**Kick-off: plush walking puppy with a wired handset**

Our retail partners want a plush poodle that a child from three years up can take for a walk indoors. The child holds a handset on the end of its leash. I want a toy that feels like a pet on a lead, at a gift-shop price.

**What it does.** There are three states, chosen with one thumb:
- it walks and wags its tail
- it stands still
- it bows, opens its mouth and barks

It walks straight ahead; steering isn't needed. On a hard floor it should make at least 50 mm/s. It must stand by itself wherever it is stopped.

**Size.** The dog is at most 300 mm long, 180 mm wide and 260 mm high, and weighs under 550 g with cells. The handset is at most 70 x 50 x 35 mm. The leash has at least 600 mm free.

**Power.** It runs on two AA cells (IEC LR6, up to 14.5 x 50.5 mm), 3 V, at about 1.5 W while walking. The cells can be reached only with a tool, and no loose screw may be left over.

**Abuse.** Children will hold a leg while it runs, and nothing may break or overheat. It must also take:
- 30 N sideways on the head or on a paw
- 15 N of pull on the tail
- 90 N of pull on the leash

A finger between the lips may be nipped with no more than 3 N. Fingers and cloth must not reach the works.

**Standards.** EN 71-1 and EN 62115.

**Volume and cost.** We plan 100,000 a year. Factory cost should stay under 8 euros without cells. Processes and suppliers are open.

# The design

I start with what the legs must do. At the 550 g limit the dog weighs 5.4 N. If all of that drags on cloth at a friction of 0.4, the feet need 2.2 N. I want a stroke of about 29.5 mm, so half a stroke is a lever of 14.7 mm and the crank needs 32 N mm.

Two strokes a turn give at most 59 mm. If half of that is lost to slip, 50 mm/s takes about 102 rpm. A 130-size can motor turns about 6,000 rpm through the leash and fuse, so the reduction may be 59:1 at most.

**One motor for three states**

Two motors, one to walk and one to bow, would be simple to control. They also need a second reduction, and the 8 euro aim rules that out. I use one motor and both its directions. The last pinion drives one of two equal 40-tooth gears, which mesh and so turn opposite ways. Each has ratchet teeth inside its rim and a sprung pawl hub on its shaft. Forward, the walking shaft is taken along and the bark shaft's pawls click past. In reverse they change parts.

The motor lies lengthwise. Set across, it would take 37 of the 45 mm inside the trunk with its shaft, and I need the space beside the gears for the bow and the tail. A worm would turn the corner in one step, but at about 40% efficiency 1 mN m becomes 24 N mm, which is too little. An 8-tooth pinion on a 30-tooth crown, then 10:38 and 10:40, gives 57:1. At 65% that is 37 N mm and 105 rpm. A 32-tooth crown would give 60.8:1 and 99 rpm, and with half lost to slip only 49 mm/s.

Stalled, the motor would put about 112 N mm into the cranks and draw about 1 A. So the 38-tooth wheel is a cup with 24 notches, held by two sprung arms on its pinion, and it slips at 75 N mm on the cranks. A held leg makes it click while the motor runs on at an estimated 0.7 A, just under the 0.75 A that the resettable fuse holds. The arms press 0.07 mm into the notches, which are 0.4 mm deep. With 0.1 mm they would hold to 80 N mm and the motor would draw about 0.74 A, too near the fuse.

**Legs without knees**

Each leg is one rigid piece. A front leg hangs on a crank pin of 3.4 mm throw, and a slot in its top slides on a rod 19 mm above. It swings atan(3.4/19) = 10 degrees each way, and the pin raises and lowers the paw by 6.8 mm in all.

The hips are 131 mm further back. Carrying the drive there with 40-tooth wheels at 20 mm centres would take at least six idlers, right over the battery bay. A link from each crank pin to an arm above the hip does it with one piece a side. It also reverses the swing, so diagonal legs move together. The arm is 16.3 mm long, which gives 13 degrees each way and the same stroke.

At clutch slip the link carries 75/3.4 = 22 N in mid-stroke, and more near the ends. Between crank web and leg hub there is 2.1 mm. An ABS strip 5 mm wide would need 3.3 mm of thickness just to carry 22 N without buckling. Steel of 1.5 x 5 mm over 124 mm buckles at about 190 N. The clutch allows that only within 7 degrees of the dead points, where the pins need give just 0.02 mm. So the link is blanked steel, tumbled and zinc plated.

The front feet are wide, flat and shod with cloth, so the dog stands on one while the other slides. Crowned TPE soles under the hind feet do the pushing.

A 30 N push on a paw would bend crank pins and rods. Rails on shells and covers, and the edges of the covers' notches, stand 0.3 mm from the legs and take it. The leg then bends over 43 mm at most, at a front leg with its crank pin down: 30 x 43 / 56 mm³ = 23 MPa in two 2 mm flanges, 9.2 mm deep. ABS yields near 40.

**Bow, bark and wag**

The bow needs the head down and the front paws forward. One lever does both. It pivots in the neck, carries the skull above and holds the front legs' rod 47 mm below. A cam of 8.4 mm throw rocks it 15 degrees, the rod goes back 12 mm, and the paws slide forward. A spring draws it home with 2.3 to 5.1 N. At mid-bow the cam's pin is 73 mm from the neck, so that costs 3.7 x 47 / 73 x 8.4 = 20 N mm at the cam, which leaves 17 for the sliding feet before the motor slows.

The jaw needs no drive. A spring wire from trunk to jaw holds the jaw's tail up as the head goes down, and its bow gives way to a finger.

An eccentric on the walking shaft pushes a wire that rocks the tail 17 degrees each way. The tail's staff stands on a close-wound spring and folds away from a hand.

**Cells, leash and handset**

Cells in the handset would save two cores. But with spring and contacts they take 56 mm of the 70 allowed, which leaves little for the leash's grip and the screws, and they put 48 g more in a small hand. The cells go in the belly, where their weight is low. Four cores run to a two-pole, centre-off rocker switch: two out, two back, straight or crossed. The middle position is the stop. A small board carries separate fuses for motor and sound, the voice chip and its driver; the speaker sits behind holes in the right flank.

The leash's ferrule pulls on a thickened pad in the trunk's roof. A web ties the pad to a screw pillar 6 mm away, so that the pull can't open the seam.

The battery door hooks in at one end and has one M2.5 screw in a brass insert. Its 1.9 mm waist sits in a 2.05 mm hole, so the thread can't fall out.

**Making 100,000 of them**

At this volume moulds pay, and the cost aim asks for few of them. Housings, legs and lever are ABS, mostly with 1.5 mm walls and parted at the seam or through a web. Both front legs come from one mould, as do both cranks, both output gears, both pawl hubs and all four rod caps. Gears pair acetal with nylon, except the two output gears, which are the same nylon piece and run on each other. Shafts are headed steel running in moulded holes, with squares that clock the cranks half a turn apart. I buy motor, switch, speaker, tail spring, pins and screws.

The fur is polyester pile, cut flat, sewn to shape and trimmed. Moulded covers carry it clear of crank, link and slot.

**Order of assembly**

1. The gearbox is closed as a unit.
2. Speaker, board, neck lever, gearbox, tail and battery box go into the right shell, and the left shell closes it.
3. Rods, return spring, cranks, links and legs follow from outside, then the covers, then the skull with jaw and jaw wire.
4. The coat is sewn inside out and turned. The walker goes in by the hatch and the open centre seam, the hind soles are plugged in and the hood is pulled on. Then seam and collar are closed by hand.

Cells change through the hatch. Any other repair inside the dog means unpicking that seam or the collar, which I accept at this price.

**Check against the brief**

- Dog: about 262 x 152 x 234 mm of 300 x 180 x 260, and some 4 mm longer in the bow. Met.
- Handset: 62 x 42 x 31 mm of 70 x 50 x 35, over its side studs and with the button rocked. Met.
- Leash: 700 mm free, 600 asked. Met.
- Mass: I budget 400 g; adding up volumes gives nearer 460. Under 550 g and met either way, to be weighed.
- Speed: 104 mm/s without slip, and about 52 if half is lost, just over 50. To be tested, as is walking straight. If it is too slow, a 28-tooth crown would give about 55, with thinner clutch arms to spare the fuse.
- Standing wherever it stops: to be tested. It may tilt about 6 degrees as it walks. Its centre of mass must first be worked out against the feet that are down.
- Power: an estimated 0.45 A x 3 V = 1.35 W. To be measured.
- Held leg: the clutch slips below stall. Its wear and heat are to be tested. So is the current: 0.7 A is a guess close to the fuse's limit, and a warm fuse holds less. If it trips, the clutch arms must be thinner.
- 30 N on a paw: the leg itself holds, at 23 MPa or less. But at the hind legs the guides take about 30 x 49 / 11 = 134 N, partly on a cover 1.2 mm thick. To be tested, once the stress in its edge is worked out.
- 30 N on the head, 15 N on the tail, 90 N on the leash: to be tested. The tail relies on a spring gripping its stubs with 0.25 mm of interference; if it slips, they need a groove for the coils.
- Finger in the mouth: about 1 N at the lips by estimate. To be tested.
- Cells behind a tool, screw captive (2.5 mm thread, 2.05 mm hole): met.
- Cells up to 14.5 x 50.5 mm: the bay has 29.6 x 15 mm for the pair, and 55.3 mm between contacts. Met.
- Fingers and cloth kept out: covers and closed fur do this. The shoulder pod clears the leg by only about 1 mm and the hip pod clears the link by about 0.5 mm, so moulding warp is a risk. To be tested; pods that rub must be made roomier.
- EN 71-1 and EN 62115: to be tested.
- 100,000 a year: not shown. Moulded, blanked and bent parts suit it; the hand-closed seam is the slow step, and its minutes must be worked out.
- Cost: not costed, which must be done before moulds are ordered. One motor, shared moulds and bent wires serve it; the hand sewing works against it.

design.py (build123d, millimetres) builds the pieces and their assembly, and ends with product, the parts list, where each made piece names the folder of its shop programs. Its other words: bodies: what moves as one, the first standing still; joins: how the copies of a body hold; joints: a tree, each at 0 in the pose drawn; stops: copies that meet at the end of a range; loops: pins that close a linkage; couples: gears, screws, belts and cables; springs: their two ends; cables: drawn only; order: each copy with the way it comes from, and how far; show: about six seconds of the product at work; along: threaded on before the wire is fixed; slings: cloth or cord fast to two bodies; bends: pressed aside as the other moves; yearly: how many are made in a year; spec: the ratings, loads, sizes and flows of such a product; drives: what moves each axis. Part 1 of 3:

FILE: design.py
"""Plush walking poodle on a wired handset: it walks and wags, stops, or bows and barks. The nose points to -x; its left side is -y."""
import math
from bisect import bisect
from functools import cache
from itertools import accumulate

from build123d import *


def polar(at, length, angle):
    """The point (x, z) at that distance and angle from another."""
    return at[0] + length * math.cos(math.radians(angle)), at[1] + length * math.sin(math.radians(angle))


def bearing(a, b):
    """The angle of the line from a to b."""
    return math.degrees(math.atan2(b[1] - a[1], b[0] - a[0]))


# ---------------------------------------------------------------- Axes, as (x, z)
CRANK_AT, THROW, FORK = (2, 64), 3.4, 19  # a front leg hangs on its crank pin and slides on the shoulder rod
ROD_AT, NECK_AT, HIP_AT, JAW_AT = (CRANK_AT[0], CRANK_AT[1] + FORK), (CRANK_AT[0], 130), (133, CRANK_AT[1]), (-30, 149)
HIP_ARM, HIP_ARM_ANGLE, NOD = 16.3, 120, 15  # this arm gives the hind paws the front paws' stroke of 29.5, and leans forward to leave the haunch round
LINK_SLOPE = bearing(CRANK_AT, polar(HIP_AT, HIP_ARM, HIP_ARM_ANGLE))
STRIDE = math.degrees(math.atan(THROW / FORK))
HIP_STRIDE = math.degrees(math.asin(THROW * math.cos(math.radians(LINK_SLOPE)) / (HIP_ARM * math.sin(math.radians(HIP_ARM_ANGLE - LINK_SLOPE)))))
TAIL_AT, TAIL_LEAN, TAIL_ARM, TAIL_THROW = (121, 91), 30, 12, 2.4
JAW_HOOK_AT, JAW_ANCHOR_AT, JAW_KNEE_AT, JAW_KNEE_R, JAW_STOP_AT, GAPE = (-14, 149), (-14, 127), (-18, 137), 9, (-14.5, 159.9), 15.5

# ---------------------------------------------------------------- Gear train, 57:1
MODULE, PRESSURE_ANGLE, BACKLASH, MESH_GAP = 0.5, 20, 0.05, 0.1
MOTOR_TEETH, CROWN_TEETH, PINION_TEETH, REDUCTION_TEETH, WHEEL_TEETH = 8, 30, 10, 38, 40
MOTOR_SHIFT, MOTOR_TIP, PINION_SHIFT = 0.4, 2.55, 0.2
BARK_AT = polar(CRANK_AT, MODULE * WHEEL_TEETH + MESH_GAP, 13)
REDUCTION_AT = polar(BARK_AT, MODULE * (PINION_TEETH + WHEEL_TEETH) / 2 + MESH_GAP, 0)
CROWN_AT = polar(REDUCTION_AT, MODULE * (PINION_TEETH + REDUCTION_TEETH) / 2 + MESH_GAP, 52)
MOTOR_AT, PINION_X, PINION_LENGTH = polar(CROWN_AT, 14, 0), CROWN_AT[0] + 5.6, 5
MOTOR_D, MOTOR_FLATS, MOTOR_LENGTH, MOTOR_BOSSES, MOTOR_TABS = 20.1, 15.1, 25, (6.15, 10), (22.5, 4)  # FA-130 can motor; its tabs: behind the front face, and each side of the axis
GEAR_ROOM, HUB_Y, WHEEL_Y, OUTPUT_Y, JOURNAL_Y = 7.6, -5.5, (-1.3, -0.1, 2.3), 2.9, 10  # y of the hubs' ends, of the reduction wheel's back, floor and rim, of the output gears' two ends
CROWN_FACE, CROWN_ROOT_Y, CROWN_TIP_Y, CROWN_WEB = (7.4, 8.8), -2.7, -1.72, 1.4
CLUTCH_NOTCHES, CLUTCH_R, CLUTCH_ARM, CLUTCH_PRELOAD, CLUTCH_SLIP = 24, (7.2, 7.6), (5.6, 6.6), 0.07, 0.075  # CLUTCH_SLIP: N m at the output gears
CLUTCH_SPOKE, CLUTCH_FILLET = 2, 0.6
RATCHET_TEETH, RATCHET_R, JOURNAL = 8, (7.4, 7.8), 6.6
PAWL_WIDE, PAWL_THICK, PAWL_ROOT, PAWL_LEAN, PAWL_SPOKE, PAWL_PRELOAD = 2.6, 0.8, 7, 7, 2.4, 0.15
SHAFT, SQUARE, COLLAR, COLLAR_Y = 4, 3, 4.7, (OUTPUT_Y - 1.7, OUTPUT_Y - 0.2)
GEAR_PIN, PIN, PEG, PLAY, RUN, GRIP, LIGHT_GRIP = 2, 6, 4.6, 0.2, 0.15, 0.08, 0.03  # PIN, PEG: moulded pivots; RUN: play of a bearing; GRIP: interference of a press fit
CAM_THROW, CAM_PIN, CAM_Y = math.dist(NECK_AT, BARK_AT) * math.sin(math.radians(NOD / 2)), 4, (10.8, 13.6)
SLOT_ANGLE = bearing(NECK_AT, BARK_AT) - NOD / 2  # the lever's slot at rest, where the cam stands at its dead point
CAM_PIN_AT = polar(BARK_AT, CAM_THROW, SLOT_ANGLE - 90)
ECCENTRIC_D, ECCENTRIC_Y, ECCENTRIC_TURN = 11, (-11, -13.2, -14.5, -16.6), bearing(CRANK_AT, TAIL_AT) + 90  # y of its face, of the flange's two faces, of the hub's end
ECCENTRIC_AT = polar(CRANK_AT, TAIL_THROW, ECCENTRIC_TURN)
WALK_SHAFT, BARK_SHAFT, ROD_LENGTH, NECK_PIN, BARK_SHAFT_Y = 53, 24, 80, (3, 45), -10.5
WALK_SQUARES = [(0, WALK_SHAFT / 2 + ECCENTRIC_Y[0]), (WALK_SHAFT / 2 - ECCENTRIC_Y[0], WALK_SHAFT)]  # along each shaft from its left end
BARK_SQUARES = [(JOURNAL_Y + PLAY - BARK_SHAFT_Y, BARK_SHAFT)]

# ---------------------------------------------------------------- Housings
WALL, DRAFT, TAPER = 1.5, 1, 0.8  # draft of walls, and of pins and bosses
SHELL_SCREW, SMALL_SCREW, SWITCH_SCREW = 2.6, 2.3, 2  # tapping screws
GEARBOX_Y, GEAR_PIN_Y = GEAR_ROOM + PLAY + WALL, (-8.6, 9.4)
GEARBOX_EARS = [(polar(CRANK_AT, 16, 150), 150), (polar(REDUCTION_AT, 16, -25), -25), ((MOTOR_AT[0] - 4, MOTOR_AT[1] + 15), 90), ((MOTOR_AT[0] + 12, MOTOR_AT[1] - 15), -90)]
GEARBOX_PEGS = [(46, 69), (70, 73)]
SHELL_Y, SHELL_Z, SHELL_EDGE = 24, 47.5, 6
SHELL = [(-25, SHELL_Z + 12, 12), (134, SHELL_Z + 12, 12), (114, 85, 24), (60, 87, 24.5), (29, 123, -11), (*NECK_AT, 9), (-19, 117, -8), (-25, 96, 12)]  # corners (x, z, radius)
LEASH_SCREW, LEASH_PAD = (39, 101), (14, 109.4)  # the screw beside the leash; length and underside of the pad in the roof that its ferrule pulls on
SHELL_SCREWS, TOWER_FLOOR = [(-24, 58), (-15, 99.5), LEASH_SCREW, (96, 100), (108, 57)], {-1: -3, 1: 8}
NECK_PAD, NECK_WALL = [(-19, 102, 8), (14, 102, 8), (*NECK_AT, 12)], 2.1  # the wall is thicker here, where a push on the head comes into the trunk
UPPER_RAIL, LOWER_RAILS = (-7, 17, 74.5, 76), [(-14, 16, 52.5, 54), (126, 140, 52.5, 54)]  # x from, x to, z from, z to
# A cover is a flank over the side link, with a pod over the shoulder and one over the hip: (corners, y of the outer face, radius of its edge)
COVER = [([(-10, 60, 10), (120, 60, 10), (112, 86, 15), (-23, 91, 13), (-26, 76, 10)], 36, 7),
         ([(-5, 56.5, 9), (13, 56.5, 9), (17.5, 90, 9), (11, 93.2, 9), (3, 94.5, 9), (-3, 92, 9), (-9, 66, 9)], 44.3, 4),
         ([(126, 56.5, 9), (134, 56.5, 9), (134.5, 62, 9.5), (126.8, 78.7, 9), (123, 77, 9)], 44.3, 6)]
LEG_NOTCHES = [[(-22, 46, 2), (15, 46, 2), (15, 53, 2), (-16, 58.5, 2)], [(125, 46, 2), (148, 46, 2), (146, 60, 2), (125, 53, 2)]]
COVER_WALL, COVER_SCREWS, COVER_BOSS_Y = 1.2, [(-29, ROD_AT[1]), (30, 56), (100, 60)], 31
SPEAKER_AT, SPEAKER_D, SPEAKER_HIGH = (-16.5, 79), 27, 5
BOARD_AT, BOARD_SIZE, BOARD_THICK, BOARD_Y, BOARD_HOLES, BOARD_HOLE_D = (100.5, 77), (26, 28), 1.2, 13, [(9, 10.5), (-9, -10.5)], 2.7
BOARD_PADS = {"leash +": (-4.5, 12), "leash -": (-10.5, 9.4), "leash A": (-10.5, 5.4), "leash B": (-10.5, 1.4), "motor A": (-10.5, -2.6), "motor B": (-10.5, -6.6),
              "cell +": (-4.2, -11.5), "cell -": (-0.2, -11.5), "speaker +": (5, -11.5), "speaker -": (9, -11.5)}
LEASH_X, LEASH_D, CORE_D, FERRULE_LENGTH, FERRULE_Z = 45, 2.8, 0.9, 2, 107.3  # cores of AWG 26
LEVER_Y, LEVER_DEEP, LEVER_BORES = (14, 16.5), -13, [(NECK_AT, NECK_PIN[0] + PLAY), (ROD_AT, SHAFT + 0.1)]
SPRING_X, SPRING_Y = (COVER_SCREWS[0][0] + 2.4, ROD_AT[0] - SHAFT / 2), -27.1
SPRING = dict(wire=0.5, outer=5.6, active_coils=20, free_length=17, fitted_length=SPRING_X[1] - SPRING_X[0])  # both lengths between boss and rod: inside the hooks each is 8.8 more
TAIL_POSTS, TRUNNION, TAIL_PEG, STAFF_LENGTH = (-14, 8), 3, 4.2, 72
TAIL_SPRING, TAIL_SPRING_Z, STUB, STUB_COLLAR = dict(wire=0.9, outer=6, fitted_length=28), 3.5, (4.45, 5), 6.2  # the spring's ends open to the collars' size
TAIL_WIRE, JAW_WIRE, JAW_PEG_Y = 1.6, 0.6, (1, 2.1)
SKULL_Z, SKULL_SCREWS, SKULL_FLOOR = 143.5, [(-4, 156), (11, 158)], {-1: LEVER_DEEP - 1.6, 1: LEVER_Y[1] + 1.6}
LEVER_ENDS = {-1: LEVER_DEEP, 1: LEVER_Y[1]}
SKULL = [(-73, 11, 139, 168, 2, 155), (-52, 16, 131, 169, 2, 150), (-42, 21, 127, 173, 2, 150), (-31, 28, 123, 194, 2.1, 156), (-16, 35, 119, 204, 2.1, 160),
         (4, 37, 118, 205, 2.1, 161), (32, 35, 119, 202, 2.1, 161)]

# ---------------------------------------------------------------- Legs
# The front feet are wide and flat, so that the dog stands on one without rolling, and shod with cloth, so that the other slides forward; the rubber hind soles push.
LEG_Y, LEG_HALF, HUB_HALF, LEG_R, FLANGE, ANKLE_R, ANKLE_Z, HEEL = 35, 4.6, 5, 6.6, 2, 4.4, 12.6, 9  # HEEL: how far a hind leg's shank ends behind its sole
FOOT, FOOT_HALF, FRONT_PAD = [(-4, 3, 2), (3.5, 3, 2), (2, 11, 3), (-15.5, 8.6, 3)], 9.5, (9, 13)  # corners (x, height over the paw's underside, radius); the pad's half sizes
SOLE_R, SOLE_D, SOLE_PROUD, PLUG_D, PLUG_HIGH, TOE_PEG, SOLE_GRIP, REAR_PAD = 20, 18, 3.2, 11, 8, 4.4, 0.4, 11.5
FRONT_DEEP = (CRANK_AT[1] - FRONT_PAD[0] * math.sin(math.radians(STRIDE))) / math.cos(math.radians(STRIDE))  # from a leg's pivot to the underside of its paw
REAR_DEEP = (HIP_AT[1] - SOLE_R) / math.cos(math.radians(HIP_STRIDE)) + SOLE_R - SOLE_PROUD
CRANK_Y, CRANK_HUB, LINK_THICK = (17, 24.9, 27.9), 6.8, 1.5  # hub's end, web's two faces
LINK_Y, PIN_END, RAIL_GAP, CAP_SEAT = CRANK_Y[2] + 0.25, LEG_Y + HUB_HALF + 0.3, LEG_HALF + 0.3, 6
PINS_AT = {-1: polar(CRANK_AT, THROW, 0), 1: polar(CRANK_AT, THROW, 180)}  # -1: the left side, 1: the right
ARMS_AT = {s: polar(HIP_AT, HIP_ARM, HIP_ARM_ANGLE + s * HIP_STRIDE) for s in (-1, 1)}
LINK_LENGTH, LINK_EYE, LINK_WAIST = round(math.dist(PINS_AT[-1], ARMS_AT[-1]), 1), 11, 5

# ---------------------------------------------------------------- Battery bay for two IEC LR6 cells (14.5 x 50.5 at most)
CELL_D, CELL_LENGTH, CELL_Y, CELL_Z = 14.3, 50.3, 7.4, 44.2
CONTACT, CONTACT_WIDE, CONTACT_HIGH, TAB_WIDE, SOLDER_TAB, BRIDGE_TAB, TAB_EYE, TAB_BEND, JIG_HOLE = 0.5, 10, 12, 3.5, 5.5, 4, 1.2, 45, 2
CELL_SPRING = dict(wire=0.5, outer=5, active_coils=4, free_length=8, fitted_length=5)
BAY_X = (37.5, 37.5 + CELL_LENGTH + CELL_SPRING["fitted_length"] + 2 * CONTACT)
BOX_X, BOX_HALF, BOX_Z, FLANGE_Z, BAY_TOP = (28, 103.5), 16.6, 36.7, SHELL_Z + WALL + 0.2, 51.7
DOOR_SCREW_X, DOOR_BAR_X, DOOR_SLIDE, DOOR_LIP = 98.2, 31.5, 2, 2.05
DOOR_SCREW, DOOR_WAIST, INSERT, INSERT_Z = (2.5, 8), (1.9, 5), (3.5, 4), 40  # (diameter, length) of the captive M2.5 screw, of its waist and of its brass insert

# ---------------------------------------------------------------- Face
EYE_D, EYE_HIGH, EYE_AT, EYE_WAY, STEM = 13, 4.4, (-44, 25, 176), (-0.68, 0.7, 0.2), 4
STEM_LENGTH, STEM_BORE, WASHER_Z, STAKE_D = 5.5, 1.6, -2.1, 6.2
NOSE_WIDE, NOSE_HIGH, NOSE_DEEP, NOSE_Z, NOSTRIL_AT, NOSTRIL_R = 16, 14, 8, 158, (3.2, -0.5, 8.5), 1.9

# ---------------------------------------------------------------- Handset: x runs away from the leash
HANDSET_AT, HANDSET_TURN = (42, -102), -73
HANDSET = [(-14, 0, 17), (18, -7, 13), (18, 7, 13)]  # corners (x, y, radius)
SEAM_Z, HANDSET_HIGH, HANDSET_EDGE, HANDSET_SCREWS = 12, 25, 8, (-22, 24.5)
THUMB_X, THUMB_SIZE, THUMB_CORNER, THUMB_PROUD, THUMB_GAP, ROCK = 1.5, (38, 20), 8.5, 4.4, 0.4, 7  # ROCK: degrees each way from off
THUMB_Z, THUMB_LUG = 20.5, (5, 1.4)  # its lower edge, and the length and reach of the lugs that keep it in
THUMB_STOP, THUMB_STOP_Z = (17, 1.3), 18  # ribs that its ends land on, half a degree past the switch's travel: where they begin, their thickness and their top
SWITCH_SIZE, SWITCH_EARS, SWITCH_Z, KNOB, KNOB_HIGH = (15, 7, 7), 21, 21.5, 3, 6.4
STUD_X, STUD_D, STUD_Y = 17, 4.8, (18.5, 21)

# ---------------------------------------------------------------- Fur
FUR = 1  # backing and pile as one sheet, whose outer face is where the pile ends
RUFF_X, COLLAR_Z, MOUTH_Z, BROW_Z, LIP_X, CHEEK_X = 38, 124, SKULL_Z - FUR, 194, -37, -14  # seams
CUFF_Z = {False: 34, True: 26}  # where a front and a hind leg end on their paws
SLEEVE_Z = {False: 45, True: 32}  # a paw's sleeve runs on up inside its leg
FACE = ((-299, CHEEK_X), (-60, 60), (0, BROW_Z))  # the opening in the topknot: x, y and z from and to
HATCH, FACING_Z = ((BOX_X[0] - FUR, BOX_X[1] + DOOR_SLIDE + FUR), (-BOX_HALF - FUR, BOX_HALF + FUR), (0, SHELL_Z)), 32  # the opening round the battery door, and the lower edge of its facing
MOUTH_GAP, FELT = 0.8, 1
# Rows along x: (x, half width, bottom, top, fullness above and below the widest line, height of that line)
TRUNK = [(-47, 43, 41, 135, (2.7, 2.5), 81), (-18, 46, 38, 138, (2.6, 2.7), 77), (-4, 48, 38, 139, (2.4, 2.8), 76), (12, 49, 38, 137, (2.4, 2.9), 75),
         (28, 48, 36, 128, (2.4, 3), 74), (38, 47, 35, 123, (2.5, 3.1), 73), (50, 46, 32, 119, (2.5, 3.2), 72), (64, 45, 31, 118, (2.5, 3.2), 72), (90, 44, 30, 116, (2.6, 3.8), 72),
         (106, 42, 30, 115, (2.6, 3.8), 70), (118, 39, 31, 113, (2.5, 3.6), 66), (152, 35, 38, 111, (2.4, 3), 61)]
TRUNK_ENDS = (20, 26)
# A shoulder or a haunch with its leg, at mid stride. Rows upward: (z, x from, x to, y from, y to, fullness)
SHOULDER = [(18, -15, 14, 22, 50, 2.2), (34, -19, 17, 21, 52, 2.2), (44, -20, 21, 20, 54, 2.2), (56, -23, 26, 18, 55, 2.3), (72, -27, 33, 16, 55, 2.3), (120, -27, 33, 14, 54, 2.3)]
HAUNCH = [(11, 131, 159, 24, 49, 2.1), (26, 125, 158, 22, 52, 2.1), (36, 114, 155, 22, 53, 2.2), (46, 101, 151, 21, 53, 2.5), (58, 93, 148, 19, 52, 2.7), (70, 90, 144, 17, 52, 2.6),
          (80, 90, 140, 15, 51, 2.5), (105, 91, 135, 14, 50, 2.4)]
LIMB_ENDS, LIMB_HEARTS, LIMB_BLEND = ((8, 38), (8, 20)), ((CRANK_AT[0], 32, 68), (HIP_AT[0] - 8, 31, 64)), 11  # domes; the point that each swells from; width of its blend into the trunk
SLACK = 1.3  # a foreleg's cloth swings this much further than its core
HEAD = [(-78, 13, 139, 169, 2.2, 157), (-67, 16, 133, 172, 2.3, 153), (-58, 20, 128, 181, (2.1, 2.4), 152), (-51, 24, 127, 197, (2.3, 2.4), 155), (-42, 31, 124, 208, 2.5, 158),
        (-30, 38, 114, 216, (2.7, 2.6), 160), (-12, 42, 108, 222, (3, 2.6), 162), (38, 42, 106, 220, (2.9, 2.6), 162)]
HEAD_ENDS = (7, 34)
# An ear laid flat. Rows through its thickness: (y, x from, x to, bottom, top, fullness above and below the widest line, height of that line)
EAR = [(-11, -42, 33, 123, 200, 1.9, 2.6, 138), (-3, -48, 39, 117, 206, 1.9, 2.6, 137), (0, -49, 40, 116, 207, 1.9, 2.6, 137), (13, -48, 39, 117, 206, 1.9, 2.6, 137)]
EAR_ENDS, EAR_ROOT, EAR_SEAM = (4, 11), 42, (9, 186, 16)  # its root is sewn on at this y, round this circle (x, z, radius)
# As it hangs: (z, y of its middle, share of its thickness, shift along x, and for each mm forward how far it stands off the cheek and how far it is lifted)
EAR_HANG = [(110, 60, 0.9, -3, 0.16, 0.14), (135, 60, 1, 0, 0.18, 0.1), (160, 57, 0.95, 2, 0.2, 0.03), (180, 52, 0.8, 3, 0.19, 0), (196, 47, 0.7, 4, 0.1, 0), (212, 39, 0.7, 5, 0, 0)]
# Rows upward: (z, x from, x to, y from, y to, fullness)
TOPKNOT = [(MOUTH_Z - 6, -50, 38, -42, 42, 2.4), (152, -50, 43, -44, 44, 2.4), (172, -50, 44, -46, 46, 2.4), (188, -53, 41, -47, 47, 2.4), (198, -62, 37, -46, 46, 2.4), (233, -61, 35, -43, 43, 2.3)]
TOPKNOT_DOME, TOPKNOT_RISE = 31, 9  # the long pile reaches its height this far from a seam
# A paw is level at mid stride, with toe and heel raised: heights from its underside, x from the leg's shank, y outward from its plane
FRONT_SOCK = [(-6, -8.5, 8.5, -12.5, 12.5, 2.4), (0, -FRONT_PAD[0], FRONT_PAD[0], -FRONT_PAD[1], FRONT_PAD[1], 2.4), (2.5, -22, 13, -16, 19, 2.2), (5, -35, 15, -18, 23, 2.1),
              (9, -43, 17, -19, 26, 2), (15, -47, 17, -19, 27, 2), (21, -45, 16, -18, 26, 2), (26, -37, 15, -16, 23, 2), (29, -25, 15, -14, 19, 2.1), (33, -19, 15, -13, 16, 2.1),
              (55, -10, 10, -8, 9, 2.3)]
REAR_SOCK = [(-8, -20, 2, -11, 11, 2), (0, -HEEL - REAR_PAD, REAR_PAD - HEEL, -REAR_PAD, REAR_PAD, 2), (2.5, -24, 10, -12, 18, 2.1), (6, -28, 16, -13, 22, 2.1), (11, -30, 18, -13, 23, 2),
             (16, -28, 17, -13, 22, 2), (20, -22, 15, -13, 19, 2), (24, -17, 13, -12, 16, 2), (44, -17, 5, -8, 9, 2)]
PAW_Z, TOE_SAG = {False: (5, 21), True: (4, 16)}, 0.1  # a paw is stuffed between these heights; a raised toe sags by this slope
TAIL_ROOT, TUFT_Z, TUFT_DOME, TAIL_HOLE = 16, 44, 19, 20  # along the tail from its pivot
TAIL_SLEEVE = [(TAIL_ROOT - 4, -16, 19, -18, 18, 2), (23, -15, 19, -17, 17, 2), (33, -14, 19, -16, 16, 2), (TUFT_Z + 2, -14, 19, -16, 16, 2)]
TAIL_TUFT = [(TUFT_Z - 5, -14, 19, -16, 16, 2), (TUFT_Z, -14, 19, -16, 16, 2), (54, -19, 22, -20, 20, 2), (68, -22, 19, -21, 21, 2), (92, -24, 18, -20, 20, 2)]
EAR_LOCKS, CROWN_LOCKS, RUFF_LOCKS, TUFT_LOCKS, CURLS = (1.1, 11, 44), (1.2, 11, 26), (1, 10, 26), (0.7, 10, 24), (0.6, 9, 16)  # locks of long pile: (height, width, length)
BACK_PILE = 0.45  # of the ruff's

UP = Plane(origin=(0, 0, 0), x_dir=(0, 0, 1), z_dir=(0, 1, 0))  # for rows that run upward
TAIL = Location((TAIL_AT[0], 0, TAIL_AT[1]), (0, TAIL_LEAN, 0))
HAND = Location((*HANDSET_AT, 0), (0, 0, HANDSET_TURN))
FRONT_LEGS = {s: Location((PINS_AT[s][0], s * LEG_Y, PINS_AT[s][1]), (0, s * STRIDE, 0)) for s in (-1, 1)}
REAR_LEGS = {s: Location((HIP_AT[0], s * LEG_Y, HIP_AT[1]), (0, -s * HIP_STRIDE, 0)) for s in (-1, 1)}  # diagonal legs swing together
PAWS = {(rear, s): legs[s] * Pos(0, 0, -deep) for rear, legs, deep in ((False, FRONT_LEGS, FRONT_DEEP), (True, REAR_LEGS, REAR_DEEP)) for s in (-1, 1)}
CUT = Mode.SUBTRACT


# ---------------------------------------------------------------- Lofts
def ring(row, count, start):
    """Points at even steps round one section (x, y0, y1, z0, z1, fullness above, below, height of the widest line), from the step start."""
    x, y0, y1, z0, z1, above, below, mid = row
    fine = []
    for k in range(721):
        s, c = math.sin(math.pi * k / 360), -math.cos(math.pi * k / 360)
        high, power = (z1 - mid, 2 / above) if c > 0 else (z0 - mid, 2 / below)
        fine.append(Vector(x, (y0 + y1) / 2 + (y1 - y0) / 2 * math.copysign(abs(s) ** power, s), mid + high * abs(c) ** power))
    run = [0, *accumulate((b - a).length for a, b in zip(fine, fine[1:]))]
    spots = [(bisect(run, s := run[-1] * ((k + start) % count) / count) - 1, s) for k in range(count)]
    return [fine[i] + (fine[i + 1] - fine[i]) * ((s - run[i]) / (run[i + 1] - run[i])) for i, s in spots]


def dome(row, depth):
    """Rows that close an end over depth."""
    x, y0, y1, z0, z1, above, below, mid = row
    y, tip = (y0 + y1) / 2, max(8 / min(y1 - y0, z1 - z0), 0.12)
    return [(x + depth * (1 - math.sqrt(1 - f * f)), y + (y0 - y) * f, y + (y1 - y) * f, mid + (z0 - mid) * f, mid + (z1 - mid) * f, above, below, mid)
            for k in range(9) for f in [tip + (1 - tip) * math.sin(k * math.pi / 16)]]


def even(rows, ends, pitch):
    """Rows at even steps, on curves through the given ones that never overshoot them; ends: the depth of a dome at each end, or 0."""
    rows = [*(dome(rows[0], ends[0]) if ends[0] else rows[:1]), *rows[1:-1], *(dome(rows[-1], -ends[1])[::-1] if ends[1] else rows[-1:])]
    steps = [math.hypot(b[0] - a[0], max(abs(v - u) for u, v in zip(a[1:5], b[1:5]))) for a, b in zip(rows, rows[1:])]
    rates = [[(v - u) / h for u, v in zip(a, b)] for a, b, h in zip(rows, rows[1:], steps)]
    slopes = [rates[0], *([2 * p * q / (p + q) if p * q > 0 else 0 for p, q in zip(a, b)] for a, b in zip(rates, rates[1:])), rates[-1]]
    out, count = [], round(sum(steps) / pitch) | 1
    for i in range(count + 1):
        s, k = i * sum(steps) / count, 0
        while k < len(steps) - 1 and s > steps[k]:
            s, k = s - steps[k], k + 1
        t, h = s / steps[k], steps[k]
        out.append([(1 + 2 * t) * (1 - t) ** 2 * a + t * (1 - t) ** 2 * h * p + t * t * (3 - 2 * t) * b + t * t * (t - 1) * h * q
                    for a, b, p, q in zip(rows[k], rows[k + 1], slopes[k], slopes[k + 1])])
    return out


def lengthwise(rows):
    return [(x, -w, w, z0, z1, *(n if isinstance(n, tuple) else (n, n)), mid) for x, w, z0, z1, n, mid in rows]


def upward(rows):
    return [(z, x0, x1, y0, y1, n, n, (y0 + y1) / 2) for z, x0, x1, y0, y1, n in rows]


def normals(grid):
    """The outward direction at each point of a grid of rings."""
    last, count = len(grid) - 1, len(grid[0])
    return [[(grid[i][(j + 1) % count] - grid[i][j - 1]).cross(grid[min(i + 1, last)][j] - grid[max(i - 1, 0)][j]).normalized() for j in range(count)] for i in range(last + 1)]


def lock_height(p, height, width, length):
    """How far the hanging locks of long pile stand out at a point."""
    waves = [(math.cos(a) * p.X + math.sin(a) * abs(p.Y)) / (width * (1 + 0.13 * k)) + (-1) ** k * p.Z / (length * (1 + 0.3 * (k % 3))) + 0.37 * k * k
             for k in range(6) for a in [2.4 * k]]
    return height * math.tanh(sum(math.sin(2 * math.pi * w) for w in waves) / 2)


def lofted(grid, at, strips):
    """The solid through a grid of rings, in so many strips; the first and last ring are laid flat for its end faces."""
    for i in (0, -1):
        middle = sum(grid[i], Vector()) / len(grid[i])
        way = sum(((a - middle).cross(b - middle) for a, b in zip(grid[i], grid[i][1:] + grid[i][:1])), Vector()).normalized()
        grid[i] = [p - way * way.dot(p - middle) for p in grid[i]]
    rings, step = [[at.from_local_coords(p) for p in points] for points in grid], len(grid[0]) // strips
    runs = [[(points + points[:1])[k * step:(k + 1) * step + (strips > 1)] for k in range(strips)] for points in rings]
    return Solid.make_loft([Wire([Edge.make_spline(run, periodic=strips == 1, parameters=list(range(step + 1))) for run in line]) for line in runs])


def pelt(rows, ends=(0, 0), at=Plane.XY, count=36, pitch=5, locks=None, long_pile=lambda p: 1, wall=FUR, gather=lambda p: p, start=0, strips=1):
    """A fur panel's outer body and the last that it is stretched over."""
    grid = [[at.to_local_coords(gather(at.from_local_coords(p))) for p in ring(row, count, start)] for row in even(rows, ends, pitch)]
    ways = normals(grid)
    if locks:
        fade = [min(ramp(i, 1, 5) if ends[0] else 1, ramp(len(grid) - 1 - i, 1, 5) if ends[1] else 1) for i in range(len(grid))]
        grid = [[p + n * (f * long_pile(q := at.from_local_coords(p)) * lock_height(q, *locks)) for p, n in zip(*line)] for *line, f in zip(grid, ways, fade)]
    inner = [[p - n * (wall / max(n.dot(m), 0.7)) for p, n, m in zip(*line)] for line in zip(grid, ways, normals(grid))]
    return lofted(grid, at, strips), lofted(inner, at, strips)


def ramp(value, start, end):
    """0 at start, 1 at end, and level beyond them."""
    return min(max((value - start) / (end - start), 0), 1)


def level(body, z, near=(0, 0)):
    """A body's outline at that height; of several, the one next to a point."""
    return min((body & Plane.XY.offset(z) * Face.make_rect(500, 500)).faces(), key=lambda f: (f.center() - Vector(*near, z)).length)


def between(rows, value):
    """The row at a value of the first column, on straight lines between the given ones."""
    k = min(max(bisect(rows, value, key=lambda row: row[0]), 1), len(rows) - 1)
    share = ramp(value, rows[k - 1][0], rows[k][0])
    return [a + (b - a) * share for a, b in zip(rows[k - 1], rows[k])]


def reach(rows, start, way):
    """How far a ray runs from a point inside the body through these rows to its skin."""
    (x, y, z), (dx, dy, dz), inside, outside = start, way, 0, 100
    while outside - inside > 0.005:
        r = (inside + outside) / 2
        _, y0, y1, z0, z1, above, below, mid = between(rows, x + r * dx)
        high, power = (z1 - mid, above) if z + r * dz > mid else (mid - z0, below)
        within = rows[0][0] < x + r * dx < rows[-1][0] and abs((2 * (y + r * dy) - y0 - y1) / (y1 - y0)) ** power + abs((z + r * dz - mid) / high) ** power < 1
        inside, outside = (r, outside) if within else (inside, r)
    return inside


def larger(a, b, blend):
    """The larger of two sizes, with the corner between them rounded over the width blend."""
    return max(a, b) + max(blend - abs(a - b), 0) ** 2 / (4 * blend)


def gathered(own, other, z, share, centre=(0, 0)):
    """Draws a panel in or out about an upright line, so that at z it meets the body that it is sewn to; share: how much of that, by a point's height and how far outside that seam it lies."""
    def radius(body):
        rim = [p - Vector(centre) for p in level(body, z, centre).outer_wire().positions([k / 240 for k in range(240)])]
        spots = [(a + turn, r) for turn in (-math.tau, 0, math.tau) for a, r in sorted((math.atan2(p.Y, p.X), math.hypot(p.X, p.Y)) for p in rim)]
        return lambda p: between(spots, math.atan2(p.Y, p.X))[1]
    was, becomes = radius(own), radius(other)

    def drawn(p):
        out = Vector(p.X - centre[0], p.Y - centre[1])
        return p + out * ((becomes(out) / was(out) - 1) * share(p.Z, out.length - was(out)))
    return drawn


def zone(x=(-300, 300), y=(-300, 300), z=(-300, 300)):
    """A block between these limits."""
    return Solid.make_box(x[1] - x[0], y[1] - y[0], z[1] - z[0], Plane(origin=(x[0], y[0], z[0])))


# ---------------------------------------------------------------- Fur
def limb(rear, side):
    """Draws the coat out over a shoulder or a haunch and down its leg, which leans as in the stride."""
    def lean(z):
        return side * math.tan(math.radians(HIP_STRIDE if rear else -SLACK * STRIDE)) * max(HIP_AT[1] + (0 if rear else FORK) - z, 0)
    rows = even(upward([(z, x0 + lean(z), x1 + lean(z), *sorted((side * y0, side * y1)), n) for z, x0, x1, y0, y1, n in (HAUNCH if rear else SHOULDER)]), LIMB_ENDS[rear], 1)
    x, y, z = LIMB_HEARTS[rear]
    heart = Vector(x, side * y, z)

    def drawn(p):
        own = (p - heart).length
        if own > 70:
            return p
        way = (p - heart) / own
        return heart + way * larger(own, reach(rows, (z, x, side * y), (way.Z, way.X, way.Y)), LIMB_BLEND)
    return drawn


@cache
def trunk_pelt():
    """One skin over trunk, shoulders and haunches. Long pile on the chest and shorter on the back, shorn at the seams; it is drawn in at the collar, and up to the root of the tail."""
    root, limbs = Plane(TAIL).offset(TAIL_ROOT), [limb(*leg) for leg in PAWS]
    collar = gathered(pelt(lengthwise(TRUNK), TRUNK_ENDS)[0], head_pelt()[0], COLLAR_Z, lambda z, _: ramp(z, COLLAR_Z - 14, COLLAR_Z) ** 2)

    def fitted(p):
        for drawn in (*limbs, collar):
            p = drawn(p)
        q = root.to_local_coords(p)
        return p - root.z_dir * (q.Z * ramp(q.length, 34, 20) ** 2)

    def pile(p):
        shorn = ramp(p.Z, SHELL_Z - 8, SHELL_Z + 8) * ramp(p.Z, COLLAR_Z, COLLAR_Z - 8) * ramp((p - root.origin).length, 21, 29)
        return shorn * (BACK_PILE + (1 - BACK_PILE) * ramp(p.X, RUFF_X, RUFF_X - 16))
    return pelt(lengthwise(TRUNK), TRUNK_ENDS, count=112, pitch=3.2, locks=RUFF_LOCKS, long_pile=pile, gather=fitted, start=14, strips=4)


@cache
def head_pelt():
    return pelt(lengthwise(HEAD), HEAD_ENDS, count=40, pitch=4)


def under_ears(p):
    """The pile rises to the ears' roots, and lies flat where they are sewn on."""
    x, z, r = EAR_SEAM
    near = math.sin(math.pi / 2 * ramp(math.hypot(p.X - x, p.Z - z), 1.8 * r, r)) ** 2
    return Vector(p.X, math.copysign(larger(-abs(p.Y) * (1 + 0.12 * near), -EAR_ROOT, 2), p.Y), p.Z)


@cache
def topknot_pelt():
    """It is drawn in to the head at its seams with face and throat."""
    head = even(lengthwise(HEAD), HEAD_ENDS, 1)

    def clear(p):
        return min(math.hypot(max(p.X - CHEEK_X, 0), max(p.Z - BROW_Z, 0)), max(p.Z - MOUTH_Z, 0)) / TOPKNOT_RISE

    def fitted(p):
        own, share = math.hypot(p.X, p.Y), 1 - min(clear(p), 1)
        out = Vector(p.X, p.Y) / own
        full = under_ears(p)
        return full + (Vector(0, 0, p.Z) + out * reach(head, (0, 0, p.Z), out) - full) * (share ** 2 * (3 - 2 * share)) if share else full
    return pelt(upward(TOPKNOT), (0, TOPKNOT_DOME), UP, count=80, pitch=3, locks=CROWN_LOCKS, gather=fitted, start=10, strips=4,
                long_pile=lambda p: ramp(clear(p), 0.15, 0.6) * (1 - ramp(abs(p.Y), EAR_ROOT - 5, EAR_ROOT - 1) * ramp(p.X, -40, -30)))


@cache
def ear_pelt(side):
    """Narrow and thin at its root, it flares and swings out as it falls."""
    def hung(p):
        y, thick, shift, turn, lift = (sum(column) / 9 for column in list(zip(*(between(EAR_HANG, p.Z + 2.5 * k) for k in range(-4, 5))))[1:])
        return Vector(p.X + shift, p.Y * thick + side * (y - turn * p.X), p.Z - lift * p.X)
    rows = [(y, *sorted((-side * x0, -side * x1)), *rest) for y, x0, x1, *rest in EAR]
    return pelt(rows, EAR_ENDS, Plane(origin=(0, 0, 0), x_dir=(0, side, 0), z_dir=(0, 0, 1)), count=80, pitch=3, locks=EAR_LOCKS, gather=hung, start=10, strips=4,
                long_pile=lambda p: ramp(abs(p.Y), EAR_ROOT + 8, EAR_ROOT + 18))


def sock_rows(rear, side):
    return upward([(z, x0 + rear * HEEL, x1 + rear * HEEL, *sorted((side * y0, side * y1)), n) for z, x0, x1, y0, y1, n in (REAR_SOCK if rear else FRONT_SOCK)])


@cache
def sock_lie(rear, side):
    """Left and right are a mirror pair, drawn as the cloth lies in the stride: the paw goes with the leg's core, and its sleeve fills the cuff."""
    paw, cuff = Plane(PAWS[rear, side]), CUFF_Z[rear]
    ankle, sag = paw.from_local_coords((rear * HEEL, 0, cuff)), TOE_SAG * (side > 0 and not rear)

    def carried(p):
        return paw.from_local_coords(p + Vector(0, 0, sag * min(p.X + FRONT_PAD[0], 0)))
    sleeve = gathered(pelt(sock_rows(rear, side), at=UP, pitch=2.5, gather=carried, strips=4)[0], trunk_pelt()[1], cuff,
                      lambda z, beyond: ramp(abs(z - cuff), 10, 1) * ramp(beyond, 16, 1), (ankle.X, ankle.Y))
    return lambda p: sleeve(carried(p))


@cache
def sock_pelt(rear, side):
    bodies = pelt(sock_rows(rear, side), at=UP, count=56, pitch=2.5, locks=CURLS, long_pile=lambda p: ramp(p.Z, 6, 12) * ramp(p.Z, CUFF_Z[rear] - 2, CUFF_Z[rear] - 8),
                  gather=sock_lie(rear, side), strips=4)
    return [body - PAWS[rear, side] * zone(z=(-99, z)) for body, z in zip(bodies, (0, FUR))]


@cache
def tail_pelt():
    return pelt(upward(TAIL_SLEEVE), at=UP, count=16)


@cache
def tuft_pelt():
    return pelt(upward(TAIL_TUFT), (0, TUFT_DOME), UP, count=48, pitch=3, locks=TUFT_LOCKS, long_pile=lambda p: ramp(p.Z, TUFT_Z + 2, TUFT_Z + 8))


def panel(bodies, holes=(), windows=(), **seams):
    """The fur between a body and its last, trimmed at its seams; holes: (seat, diameter), punched; windows: the limits of openings, cut out."""
    with BuildPart() as fur:
        add(bodies[0])
        add(zone(**seams), mode=Mode.INTERSECT)
        add(bodies[1], mode=CUT)
        for seat, d in holes:
            with Locations(seat):
                Cylinder(d / 2, 12, mode=CUT)
        for window in windows:
            add(zone(*window), mode=CUT)
    return fur.part.fix()


@cache
def face_seats():
    """Where the two eyes and the nose sit on the fur, with z pointing out of it."""
    skin, seats = head_pelt()[0], []
    for at, way in [((EYE_AT[0], s * EYE_AT[1], EYE_AT[2]), (EYE_WAY[0], s * EYE_WAY[1], EYE_WAY[2])) for s in (-1, 1)]:
        seats.append(Plane(origin=min((p for p, _ in skin.find_intersection_points(Axis(at, way))), key=lambda p: (p - at).length), z_dir=way).location)
    return *seats, Plane(origin=(HEAD[0][0] + 0.2, 0, NOSE_Z), x_dir=(0, -1, 0), z_dir=(-1, 0, 0)).location


def back_holes():
    return [(TAIL * Pos(0, 0, TAIL_ROOT + 1), TAIL_HOLE), (Pos(LEASH_X, 0, COLLAR_Z - 5), LEASH_D + 0.9)]


def make_ruff():
    """Chest, shoulders and forelegs in one, down to the paws."""
    return panel(trunk_pelt(), windows=[HATCH], x=(-99, RUFF_X), z=(CUFF_Z[False], COLLAR_Z))


def back_fur(side):
    """One side of back and belly, with its haunch and hind leg down to the paw. The two sides meet in the centre seam, by which the leash leaves."""
    return panel(trunk_pelt(), back_holes(), [HATCH], x=(RUFF_X, 199), y=sorted((0, side * 99)), z=(CUFF_Z[True], COLLAR_Z))


def make_left_back_fur():
    return back_fur(-1)


def make_right_back_fur():
    return back_fur(1)


def facing_pelt():
    bodies = []
    for grow in (0, -FUR):
        with BuildPart() as body:
            rise(patch(HATCH[0][0] - grow, HATCH[0][1] + grow, HATCH[1][0] - grow, HATCH[1][1] + grow, FUR + 0.5 + grow), FACING_Z - 5, SHELL_Z + 5)
        bodies.append(body.part)
    return bodies


def make_belly_fur():
    """The hatch's facing: sewn to its edge, turned in, and glued round the battery box"""
    return panel(facing_pelt(), z=(FACING_Z, SHELL_Z))


def make_face_fur():
    return panel(head_pelt(), [(seat, STEM) for seat in face_seats()], x=(-99, CHEEK_X), z=(MOUTH_Z, BROW_Z))


def make_throat_fur():
    return panel(head_pelt(), x=(LIP_X, 99), z=(COLLAR_Z, MOUTH_Z))


def make_chin_fur():
    """Sewn to the throat and to the ruff, so that the mouth is its only opening."""
    return panel(head_pelt(), x=(-99, LIP_X), z=(COLLAR_Z, MOUTH_Z - MOUTH_GAP))


def make_topknot():
    """A hood of long pile: from the fringe over the crown, and down the back of the head between the ears."""
    return panel(topknot_pelt(), windows=[FACE], z=(MOUTH_Z, 299))


def make_left_ear():
    return panel(ear_pelt(-1), y=(-99, -EAR_ROOT))


def make_right_ear():
    return panel(ear_pelt(1), y=(EAR_ROOT, 99))


def sock_holes(rear, side):
    return [(PAWS[rear, side] * Rot(180, 0, 0), PLUG_D)] if rear else []


def sock(rear, side):
    """A round paw, sewn into the leg's cuff. Its pad is glued under a front foot, or lies between a hind leg's fork and the sole's flange"""
    return panel(sock_pelt(rear, side), sock_holes(rear, side), z=(-99, SLEEVE_Z[rear]))


def make_left_front_sock():
    return sock(False, -1)


def make_right_front_sock():
    return sock(False, 1)


def make_left_rear_sock():
    return sock(True, -1)


def make_right_rear_sock():
    return sock(True, 1)


def make_tail_sleeve():
    return panel(tail_pelt(), z=(TAIL_ROOT, TUFT_Z))


def make_tail_tuft():
    return panel(tuft_pelt(), z=(TUFT_Z, 199))


def make_palate():
    """Lines the roof of the mouth and runs back under the skull's rim"""
    with BuildPart() as palate:
        extrude(level(head_pelt()[1], MOUTH_Z), FUR, dir=(0, 0, 1))
        with BuildSketch(Plane.XY.offset(MOUTH_Z)):
            with Locations((LIP_X, 0)):
                RectangleRounded(90, 54, 12, align=(Align.MIN, Align.CENTER))
        extrude(amount=FUR, mode=CUT)
    return palate.part


def make_tongue():
    """Red felt, the floor of the mouth."""
    with BuildPart() as tongue:
        extrude(level(head_pelt()[1], MOUTH_Z - MOUTH_GAP - FELT), FELT, dir=(0, 0, 1))
        add(zone(x=(-99, LIP_X)), mode=Mode.INTERSECT)
    return tongue.part


# ---------------------------------------------------------------- Features
def belt(*corners, grow=0):
    """The outline drawn anticlockwise round circles (x, y, radius); a negative radius is a hollow corner."""
    corners = [(x, y, r + grow) for x, y, r in corners]
    pairs = list(zip(corners, corners[1:] + corners[:1]))
    outs = [bearing(a, b) - math.degrees(math.acos((a[2] - b[2]) / math.dist(a[:2], b[:2]))) for a, b in pairs]
    edges = []
    for k, (a, b) in enumerate(pairs):
        turn = (outs[k] - outs[k - 1]) % 360 - 360 * (a[2] < 0)
        edges += [Edge.make_three_point_arc(*(polar(a, a[2], outs[k - 1] + turn * f) for f in (0, 0.5, 1))), Edge.make_line(polar(a, a[2], outs[k]), polar(b, b[2], outs[k]))]
    return Face(Wire(edges))


def patch(x0, x1, y0, y1, r=0.5):
    """A rectangle with round corners."""
    return belt((x0 + r, y0 + r, r), (x1 - r, y0 + r, r), (x1 - r, y1 - r, r), (x0 + r, y1 - r, r))


def rise(face, z0, z1, draft=0, mode=Mode.ADD, plane=Plane.XY):
    """Extrudes an outline from z0 to z1; with draft it narrows on the way."""
    way, face = plane.z_dir * (z1 - z0), plane.offset(z0) * face
    extrude(face if face.normal_at().dot(way) > 0 else -face, way.length, dir=way.normalized(), taper=draft, mode=mode)


def slab(face, y0, y1, draft=0, mode=Mode.ADD):
    """The same across the dog, for an outline drawn in (x, z)."""
    rise(face, -y0, -y1, draft, mode, Plane.XZ)


def peg(start, end, d, draft=0, mode=Mode.ADD):
    """A round boss, or a hole, that is d across at its end and widens toward its start by the draft."""
    way = Vector(end) - Vector(start)
    plane, flare = Plane(origin=start, z_dir=way), way.length * math.tan(math.radians(draft))
    add(Solid.make_cone(d / 2 + flare, d / 2, way.length, plane) if draft else Solid.make_cylinder(d / 2, way.length, plane), mode=mode)


def post(at, y0, y1, d, draft=TAPER, mode=Mode.ADD):
    peg((at[0], y0, at[1]), (at[0], y1, at[1]), d, draft, mode)


def bore(at, y0, y1, d, draft=0):
    post(at, y0, y1, d, draft, CUT)


def socket(at, y0, y1, d, draft=0, lead=0.4):
    """A bore with a lead-in at y0."""
    bore(at, y0, y1, d, draft)
    bore(at, y0, y0 + math.copysign(lead, y1 - y0), d + 2 * (abs(y1 - y0) - lead) * math.tan(math.radians(draft)), 45)


def pilot(mouth, end, screw):
    """The tapered hole in which a tapping screw forms its thread, 0.8 of its size at half depth."""
    peg(mouth, end, 0.8 * screw - math.dist(mouth, end) * math.tan(math.radians(0.6)), 0.6, CUT)


def spot(at, y=0):
    return [at[0], y, at[1]]


def hub(z0, z1, d, draft=TAPER, at=(0, 0), mode=Mode.ADD):
    peg((*at, z0), (*at, z1), d, draft, mode)


def hub_bore(z0, z1, d, at=(0, 0), lead=0.3):
    """A hole along z, with a lead-in at z0."""
    hub(z0, z1, d, 0, at, CUT)
    hub(z0, z0 + math.copysign(lead, z1 - z0), d, 45, at, CUT)


def square_bore(z0, z1, turn=0, lead=0.3):
    """A hole along z that grips a shaft's square, with a lead-in at z0."""
    for size, end, draft in ((SQUARE - GRIP, z1, 0), (SQUARE - GRIP + 2 * lead, z0 + math.copysign(lead, z1 - z0), 45)):
        rise(Rot(0, 0, turn) * Face.make_rect(size, size), z0, end, draft, CUT)


def involute(angle):
    return math.tan(angle) - angle


def tooth_angle(teeth, shift, r):
    """Half the angle that a tooth takes up at radius r."""
    pitch_r, alpha = MODULE * teeth / 2, math.radians(PRESSURE_ANGLE)
    thick = MODULE * (math.pi / 2 + 2 * shift * math.tan(alpha)) - BACKLASH
    return thick / (2 * pitch_r) + involute(alpha) - involute(math.acos(min(pitch_r * math.cos(alpha) / r, 1)))


def gear_outline(teeth, shift=0, tip=None):
    """Involute teeth, the first on +x."""
    root, tip = MODULE * (teeth / 2 + shift - 1.25), tip or MODULE * (teeth / 2 + shift + 1)
    base = max(MODULE * teeth / 2 * math.cos(math.radians(PRESSURE_ANGLE)), root)
    flank = [(r, math.degrees(tooth_angle(teeth, shift, r))) for r in (base, (base + tip) / 2, tip)]
    edges = []
    for k in range(teeth):
        spot = lambda r, angle: polar((0, 0), r, 360 * k / teeth + angle)
        foot = flank[0][1] * (0.9 if base > root + 0.1 else 1)
        for s in (-1, 1):
            edges.append(Edge.make_three_point_arc(*(spot(r, s * a) for r, a in flank)))
            if base > root + 0.01:
                edges.append(Edge.make_line(spot(root, s * foot), spot(base, s * flank[0][1])))
        edges += [Edge.make_line(spot(tip, -flank[2][1]), spot(tip, flank[2][1])), Edge.make_line(spot(root, foot), spot(root, 360 / teeth - foot))]
    return Face(Wire(edges))


def crown_section(r):
    """A crown tooth at radius r: the rack that the motor's pinion rolls on there."""
    rolling = r * MOTOR_TEETH / CROWN_TEETH
    slope = math.tan(math.acos(MODULE * MOTOR_TEETH / 2 * math.cos(math.radians(PRESSURE_ANGLE)) / rolling))
    half = math.pi * r / CROWN_TEETH - rolling * tooth_angle(MOTOR_TEETH, MOTOR_SHIFT, rolling) - BACKLASH
    return Face(Wire.make_polygon([(r, s * (half - (z + rolling) * slope), z) for s, z in ((-1, CROWN_ROOT_Y), (1, CROWN_ROOT_Y), (1, CROWN_TIP_Y), (-1, CROWN_TIP_Y))]))


# ---------------------------------------------------------------- Gears and cranks, each along its own z
def make_motor_pinion():
    with BuildPart() as pinion:
        rise(gear_outline(MOTOR_TEETH, MOTOR_SHIFT, MOTOR_TIP), 0, PINION_LENGTH)
        hub(PINION_LENGTH, PINION_LENGTH + 1.2, 2 * MOTOR_TIP + 0.3, 0)
        hub_bore(PINION_LENGTH + 1.2, 0, GEAR_PIN - LIGHT_GRIP)
    return pinion.part


def make_crown_gear():
    with BuildPart() as crown:
        hub(CROWN_ROOT_Y - CROWN_WEB, CROWN_ROOT_Y, 2 * CROWN_FACE[1] + 0.4, 0)
        tooth = loft([crown_section(r) for r in CROWN_FACE], ruled=True, mode=Mode.PRIVATE)
        with PolarLocations(0, CROWN_TEETH):
            add(tooth)
        rise(gear_outline(PINION_TEETH, PINION_SHIFT), CROWN_ROOT_Y, WHEEL_Y[2] + 0.4)
        hub(WHEEL_Y[2] + 0.4, GEAR_ROOM, 3.8)
        hub(CROWN_ROOT_Y - CROWN_WEB, HUB_Y, 4.4)
        hub_bore(HUB_Y, GEAR_ROOM, GEAR_PIN + RUN)
    return crown.part


def make_reduction_gear():
    """The outer half of the slip clutch: a cup, notched inside its rim."""
    with BuildPart() as gear:
        rise(gear_outline(REDUCTION_TEETH), WHEEL_Y[0], WHEEL_Y[2])
        hub(WHEEL_Y[0], HUB_Y, 4.2)
        with BuildSketch(Plane.XY.offset(WHEEL_Y[1])):
            Polygon(*(polar((0, 0), CLUTCH_R[1 - k % 2], 180 * k / CLUTCH_NOTCHES) for k in range(2 * CLUTCH_NOTCHES)), align=None)
        extrude(amount=WHEEL_Y[2] - WHEEL_Y[1], mode=CUT)
        hub_bore(HUB_Y, WHEEL_Y[1], GEAR_PIN + RUN)
    return gear.part

def make_clutch_pinion():
    """Two sprung arms hold their noses in the reduction wheel's notches. When a limb is held they ride over them, either way."""
    (inner, outer), flank = CLUTCH_ARM, 150 / CLUTCH_NOTCHES
    with BuildPart() as pinion:
        with BuildSketch(Plane.XY.offset(WHEEL_Y[1] + PLAY)) as arms:
            Circle(outer)
            Circle(inner, mode=CUT)
            Rectangle(2 * outer, outer, align=(Align.CENTER, Align.MIN), mode=Mode.INTERSECT)
            with PolarLocations(0, 2):
                Polygon(*(polar((0, 0), r, a) for r, a in ((inner, -flank), (CLUTCH_R[0] + CLUTCH_PRELOAD, -flank), (CLUTCH_R[1] + CLUTCH_PRELOAD, 0),
                                                           (CLUTCH_R[0] + CLUTCH_PRELOAD, flank), (inner, flank))), align=None)
            Rectangle(CLUTCH_SPOKE, (inner + outer) / 2, align=(Align.CENTER, Align.MIN))
            Circle(3.4)
            fillet([v for v in arms.vertices() if abs(abs(v.X) - CLUTCH_SPOKE / 2) < 0.01], CLUTCH_FILLET)
        extrude(amount=WHEEL_Y[2] - WHEEL_Y[1] - PLAY)
        rise(gear_outline(PINION_TEETH, PINION_SHIFT), WHEEL_Y[2], GEAR_ROOM)
        hub(WHEEL_Y[1] + PLAY, WHEEL_Y[1], 4.6, 0)
        hub_bore(WHEEL_Y[1], GEAR_ROOM, GEAR_PIN + RUN)
    return pinion.part


def make_output_gear():
    """Its hub runs in the gearbox wall and carries the shaft; the ratchet inside its rim takes the pawl hub along one way only."""
    step = 360 / RATCHET_TEETH
    with BuildPart() as gear:
        rise(gear_outline(WHEEL_TEETH), OUTPUT_Y, GEAR_ROOM - 0.3)
        hub(GEAR_ROOM - 0.3, GEAR_ROOM, 10, 0)
        hub(GEAR_ROOM, JOURNAL_Y, JOURNAL, 0)
        with BuildSketch(Plane.XY.offset(OUTPUT_Y)):
            with BuildLine():
                for k in range(RATCHET_TEETH):
                    ThreePointArc(*(polar((0, 0), RATCHET_R[0] + (RATCHET_R[1] - RATCHET_R[0]) * f, step * (k + f)) for f in (0, 0.5, 1)))
                    Line(*(polar((0, 0), r, step * (k + 1)) for r in RATCHET_R))
            make_face()
        extrude(amount=PAWL_WIDE, mode=CUT)
        hub_bore(OUTPUT_Y + PAWL_WIDE, JOURNAL_Y, SHAFT + RUN)
    return gear.part


def make_pawl_hub():
    """Two straight fingers on stiff spokes. Driven, each is a strut (8 N when the clutch slips, 55 to buckle); the other way they click past with 3 N mm."""
    tip = RATCHET_R[1] + PAWL_PRELOAD
    slant = math.radians(bearing((0, -PAWL_ROOT), polar((0, 0), tip, PAWL_LEAN)))
    with BuildPart() as pawls:
        with BuildSketch(Plane.XY.offset(COLLAR_Y[1])):
            with PolarLocations(0, 2, start_angle=-PAWL_LEAN):
                Polygon((-PAWL_SPOKE, 0), (-PAWL_SPOKE, 0.7 - PAWL_ROOT), (0, -PAWL_ROOT), *(polar((0, 0), r, PAWL_LEAN + a) for r, a in ((tip, -2.5), (tip, 0), (tip - 1, 0))),
                        (0, PAWL_THICK / math.cos(slant) - PAWL_ROOT), (0, 0), align=None)
            Circle(3.1)
        extrude(amount=PAWL_WIDE)
        hub_bore(COLLAR_Y[1], GEAR_ROOM, SHAFT - GRIP, lead=0.2)
    return pawls.part


def make_bark_cam():
    """Pressed on the bark shaft's square, up to the shoulder; its pin runs in the neck lever's slot."""
    with BuildPart() as cam:
        rise(belt((0, 0, 4.2), (CAM_THROW, 0, 3)), *CAM_Y)
        hub(CAM_Y[0], JOURNAL_Y + PLAY, 8, 0)
        hub(CAM_Y[1], LEVER_Y[1], CAM_PIN, 0, (CAM_THROW, 0))
        hub(LEVER_Y[1], LEVER_Y[1] + 0.8, CAM_PIN - 1.6, 45, (CAM_THROW, 0))
        hub(CAM_Y[0], LEVER_Y[1] - 1.2, 1.6, 0, (CAM_THROW, 0), CUT)
        square_bore(JOURNAL_Y + PLAY, CAM_Y[1])
    return cam.part


def make_tail_eccentric():
    """Goes through the tail wire's eye on to the walk shaft's square; the eye runs between its flange and a ring on the gearbox."""
    face, flange, back, end = ECCENTRIC_Y
    with BuildPart() as eccentric:
        hub(back, flange, ECCENTRIC_D + 3, 0, (TAIL_THROW, 0))
        hub(flange, face - 0.3, ECCENTRIC_D, 0, (TAIL_THROW, 0))
        hub(face - 0.3, face, ECCENTRIC_D - 0.6, 45, (TAIL_THROW, 0))
        hub(back, end, 6.2, 0)
        hub(face, flange, 3.4, 0, (TAIL_THROW + 2.2, 0), CUT)
        square_bore(face, end, ECCENTRIC_TURN, 0.2)
    return eccentric.part


def make_crank():
    """Pressed home on a square end of the walk shaft, opposite the other; its pin carries a side link and a front leg."""
    with BuildPart() as crank:
        rise(belt((0, 0, 4.8), (THROW, 0, 4.4)), *CRANK_Y[1:])
        hub(CRANK_Y[1], CRANK_Y[0], CRANK_HUB)
        hub(CRANK_Y[2], PIN_END, PIN - 0.25, at=(THROW, 0))
        square_bore(CRANK_Y[0], WALK_SHAFT / 2)
        pilot((THROW, 0, PIN_END), (THROW, 0, WALK_SHAFT / 2), SMALL_SCREW)
    return crank.part


def make_rod_cap():
    """Pressed home on a rod's knurled end: the barrel is a leg's pivot, the flange keeps the leg on."""
    with BuildPart() as cap:
        hub(PIN_END, PIN_END + 1.5, 10, 0)
        hub(PIN_END, LEG_Y - HUB_HALF, PIN - 0.1, 0.5)
        hub(LEG_Y - HUB_HALF, ROD_LENGTH / 2 - CAP_SEAT, SHAFT + 0.05, TAPER, mode=CUT)
        hub_bore(ROD_LENGTH / 2 - CAP_SEAT, ROD_LENGTH / 2, SHAFT - GRIP, lead=0.05)
    return cap.part


def shaft(d, length):
    with BuildPart() as pin:
        Cylinder(d / 2, length, align=(Align.CENTER, Align.CENTER, Align.MIN))
        chamfer(pin.edges().filter_by(GeomType.CIRCLE), d / 10)
    return pin.part


def driven_shaft(length, left_end, squares):
    """The pawl hub is pressed up to its collar; the squares clock what they drive, and stop it at their shoulders."""
    with BuildPart() as pin:
        add(shaft(SHAFT, length))
        hub(*(y - left_end for y in COLLAR_Y), COLLAR, 0)
        for start, end in squares:
            with BuildSketch(Plane.XY.offset(start)):
                Circle(SHAFT)
                Rectangle(SQUARE, SQUARE, mode=CUT)
            extrude(amount=end - start, mode=CUT)
    return pin.part


def make_walk_shaft():
    return driven_shaft(WALK_SHAFT, -WALK_SHAFT / 2, WALK_SQUARES)


def make_bark_shaft():
    return driven_shaft(BARK_SHAFT, BARK_SHAFT_Y, BARK_SQUARES)


def make_leg_rod():
    return shaft(SHAFT, ROD_LENGTH)


# ---------------------------------------------------------------- Legs and levers
def leg_shank(outline, *pockets):
    """A leg's I-section on both sides of its web, from the corners of its outline and of its pockets."""
    for s in (-1, 1):
        slab(belt(*outline), 0, s * LEG_HALF, DRAFT)
    for s in (-1, 1):
        for pocket in pockets:
            slab(belt(*pocket), s * LEG_HALF, s * 0.8, DRAFT, CUT)


def hind_shank(deep):
    """The corners of a hind leg's outline from its instep round its foot to its hip, for a paw's underside at that depth."""
    return [(-2.5, 20 - deep, -5), (-3, PLUG_HIGH + 3.4 - deep, 3.2), (HEEL, ANKLE_Z - deep, ANKLE_R), (0, REAR_DEEP - deep, LEG_R)]


def make_front_leg():
    """The crank pin goes through its hub; the shoulder rod slides in its slot. Rails on the shell and the cover take a push from the side."""
    slot, foot = (FORK - THROW - 0.5, FORK + THROW + 5.5), [(x, z - FRONT_DEEP, r) for x, z, r in FOOT]
    with BuildPart() as leg:
        leg_shank([(0, ANKLE_Z - FRONT_DEEP, ANKLE_R), (0, 0, LEG_R), (0, slot[1], 5.4), (0, 0, LEG_R)],
                  [(0, ANKLE_Z + 3.6 - FRONT_DEEP, 2.2), (0, -9.1, 4.1)], [(0, 7.4, 2.4), (0, 7.8, 2.4)])
        for s in (-1, 1):
            slab(belt(*foot), 0, s * FOOT_HALF, 0.6)
        for s in (-1, 1):
            slab(belt(*foot, grow=0.3 - WALL), s * FOOT_HALF, s * 0.8, 0.6, CUT)
            post((0, 0), s * LEG_HALF, s * HUB_HALF, 9.4, 0)
            slab(belt((0, slot[0], (PIN + 0.35) / 2), (0, slot[1], (PIN + 0.35) / 2)), s * LEG_HALF, 0, 0.7, CUT)
            socket((0, 0), s * HUB_HALF, 0, PIN + RUN, TAPER)
    return leg.part
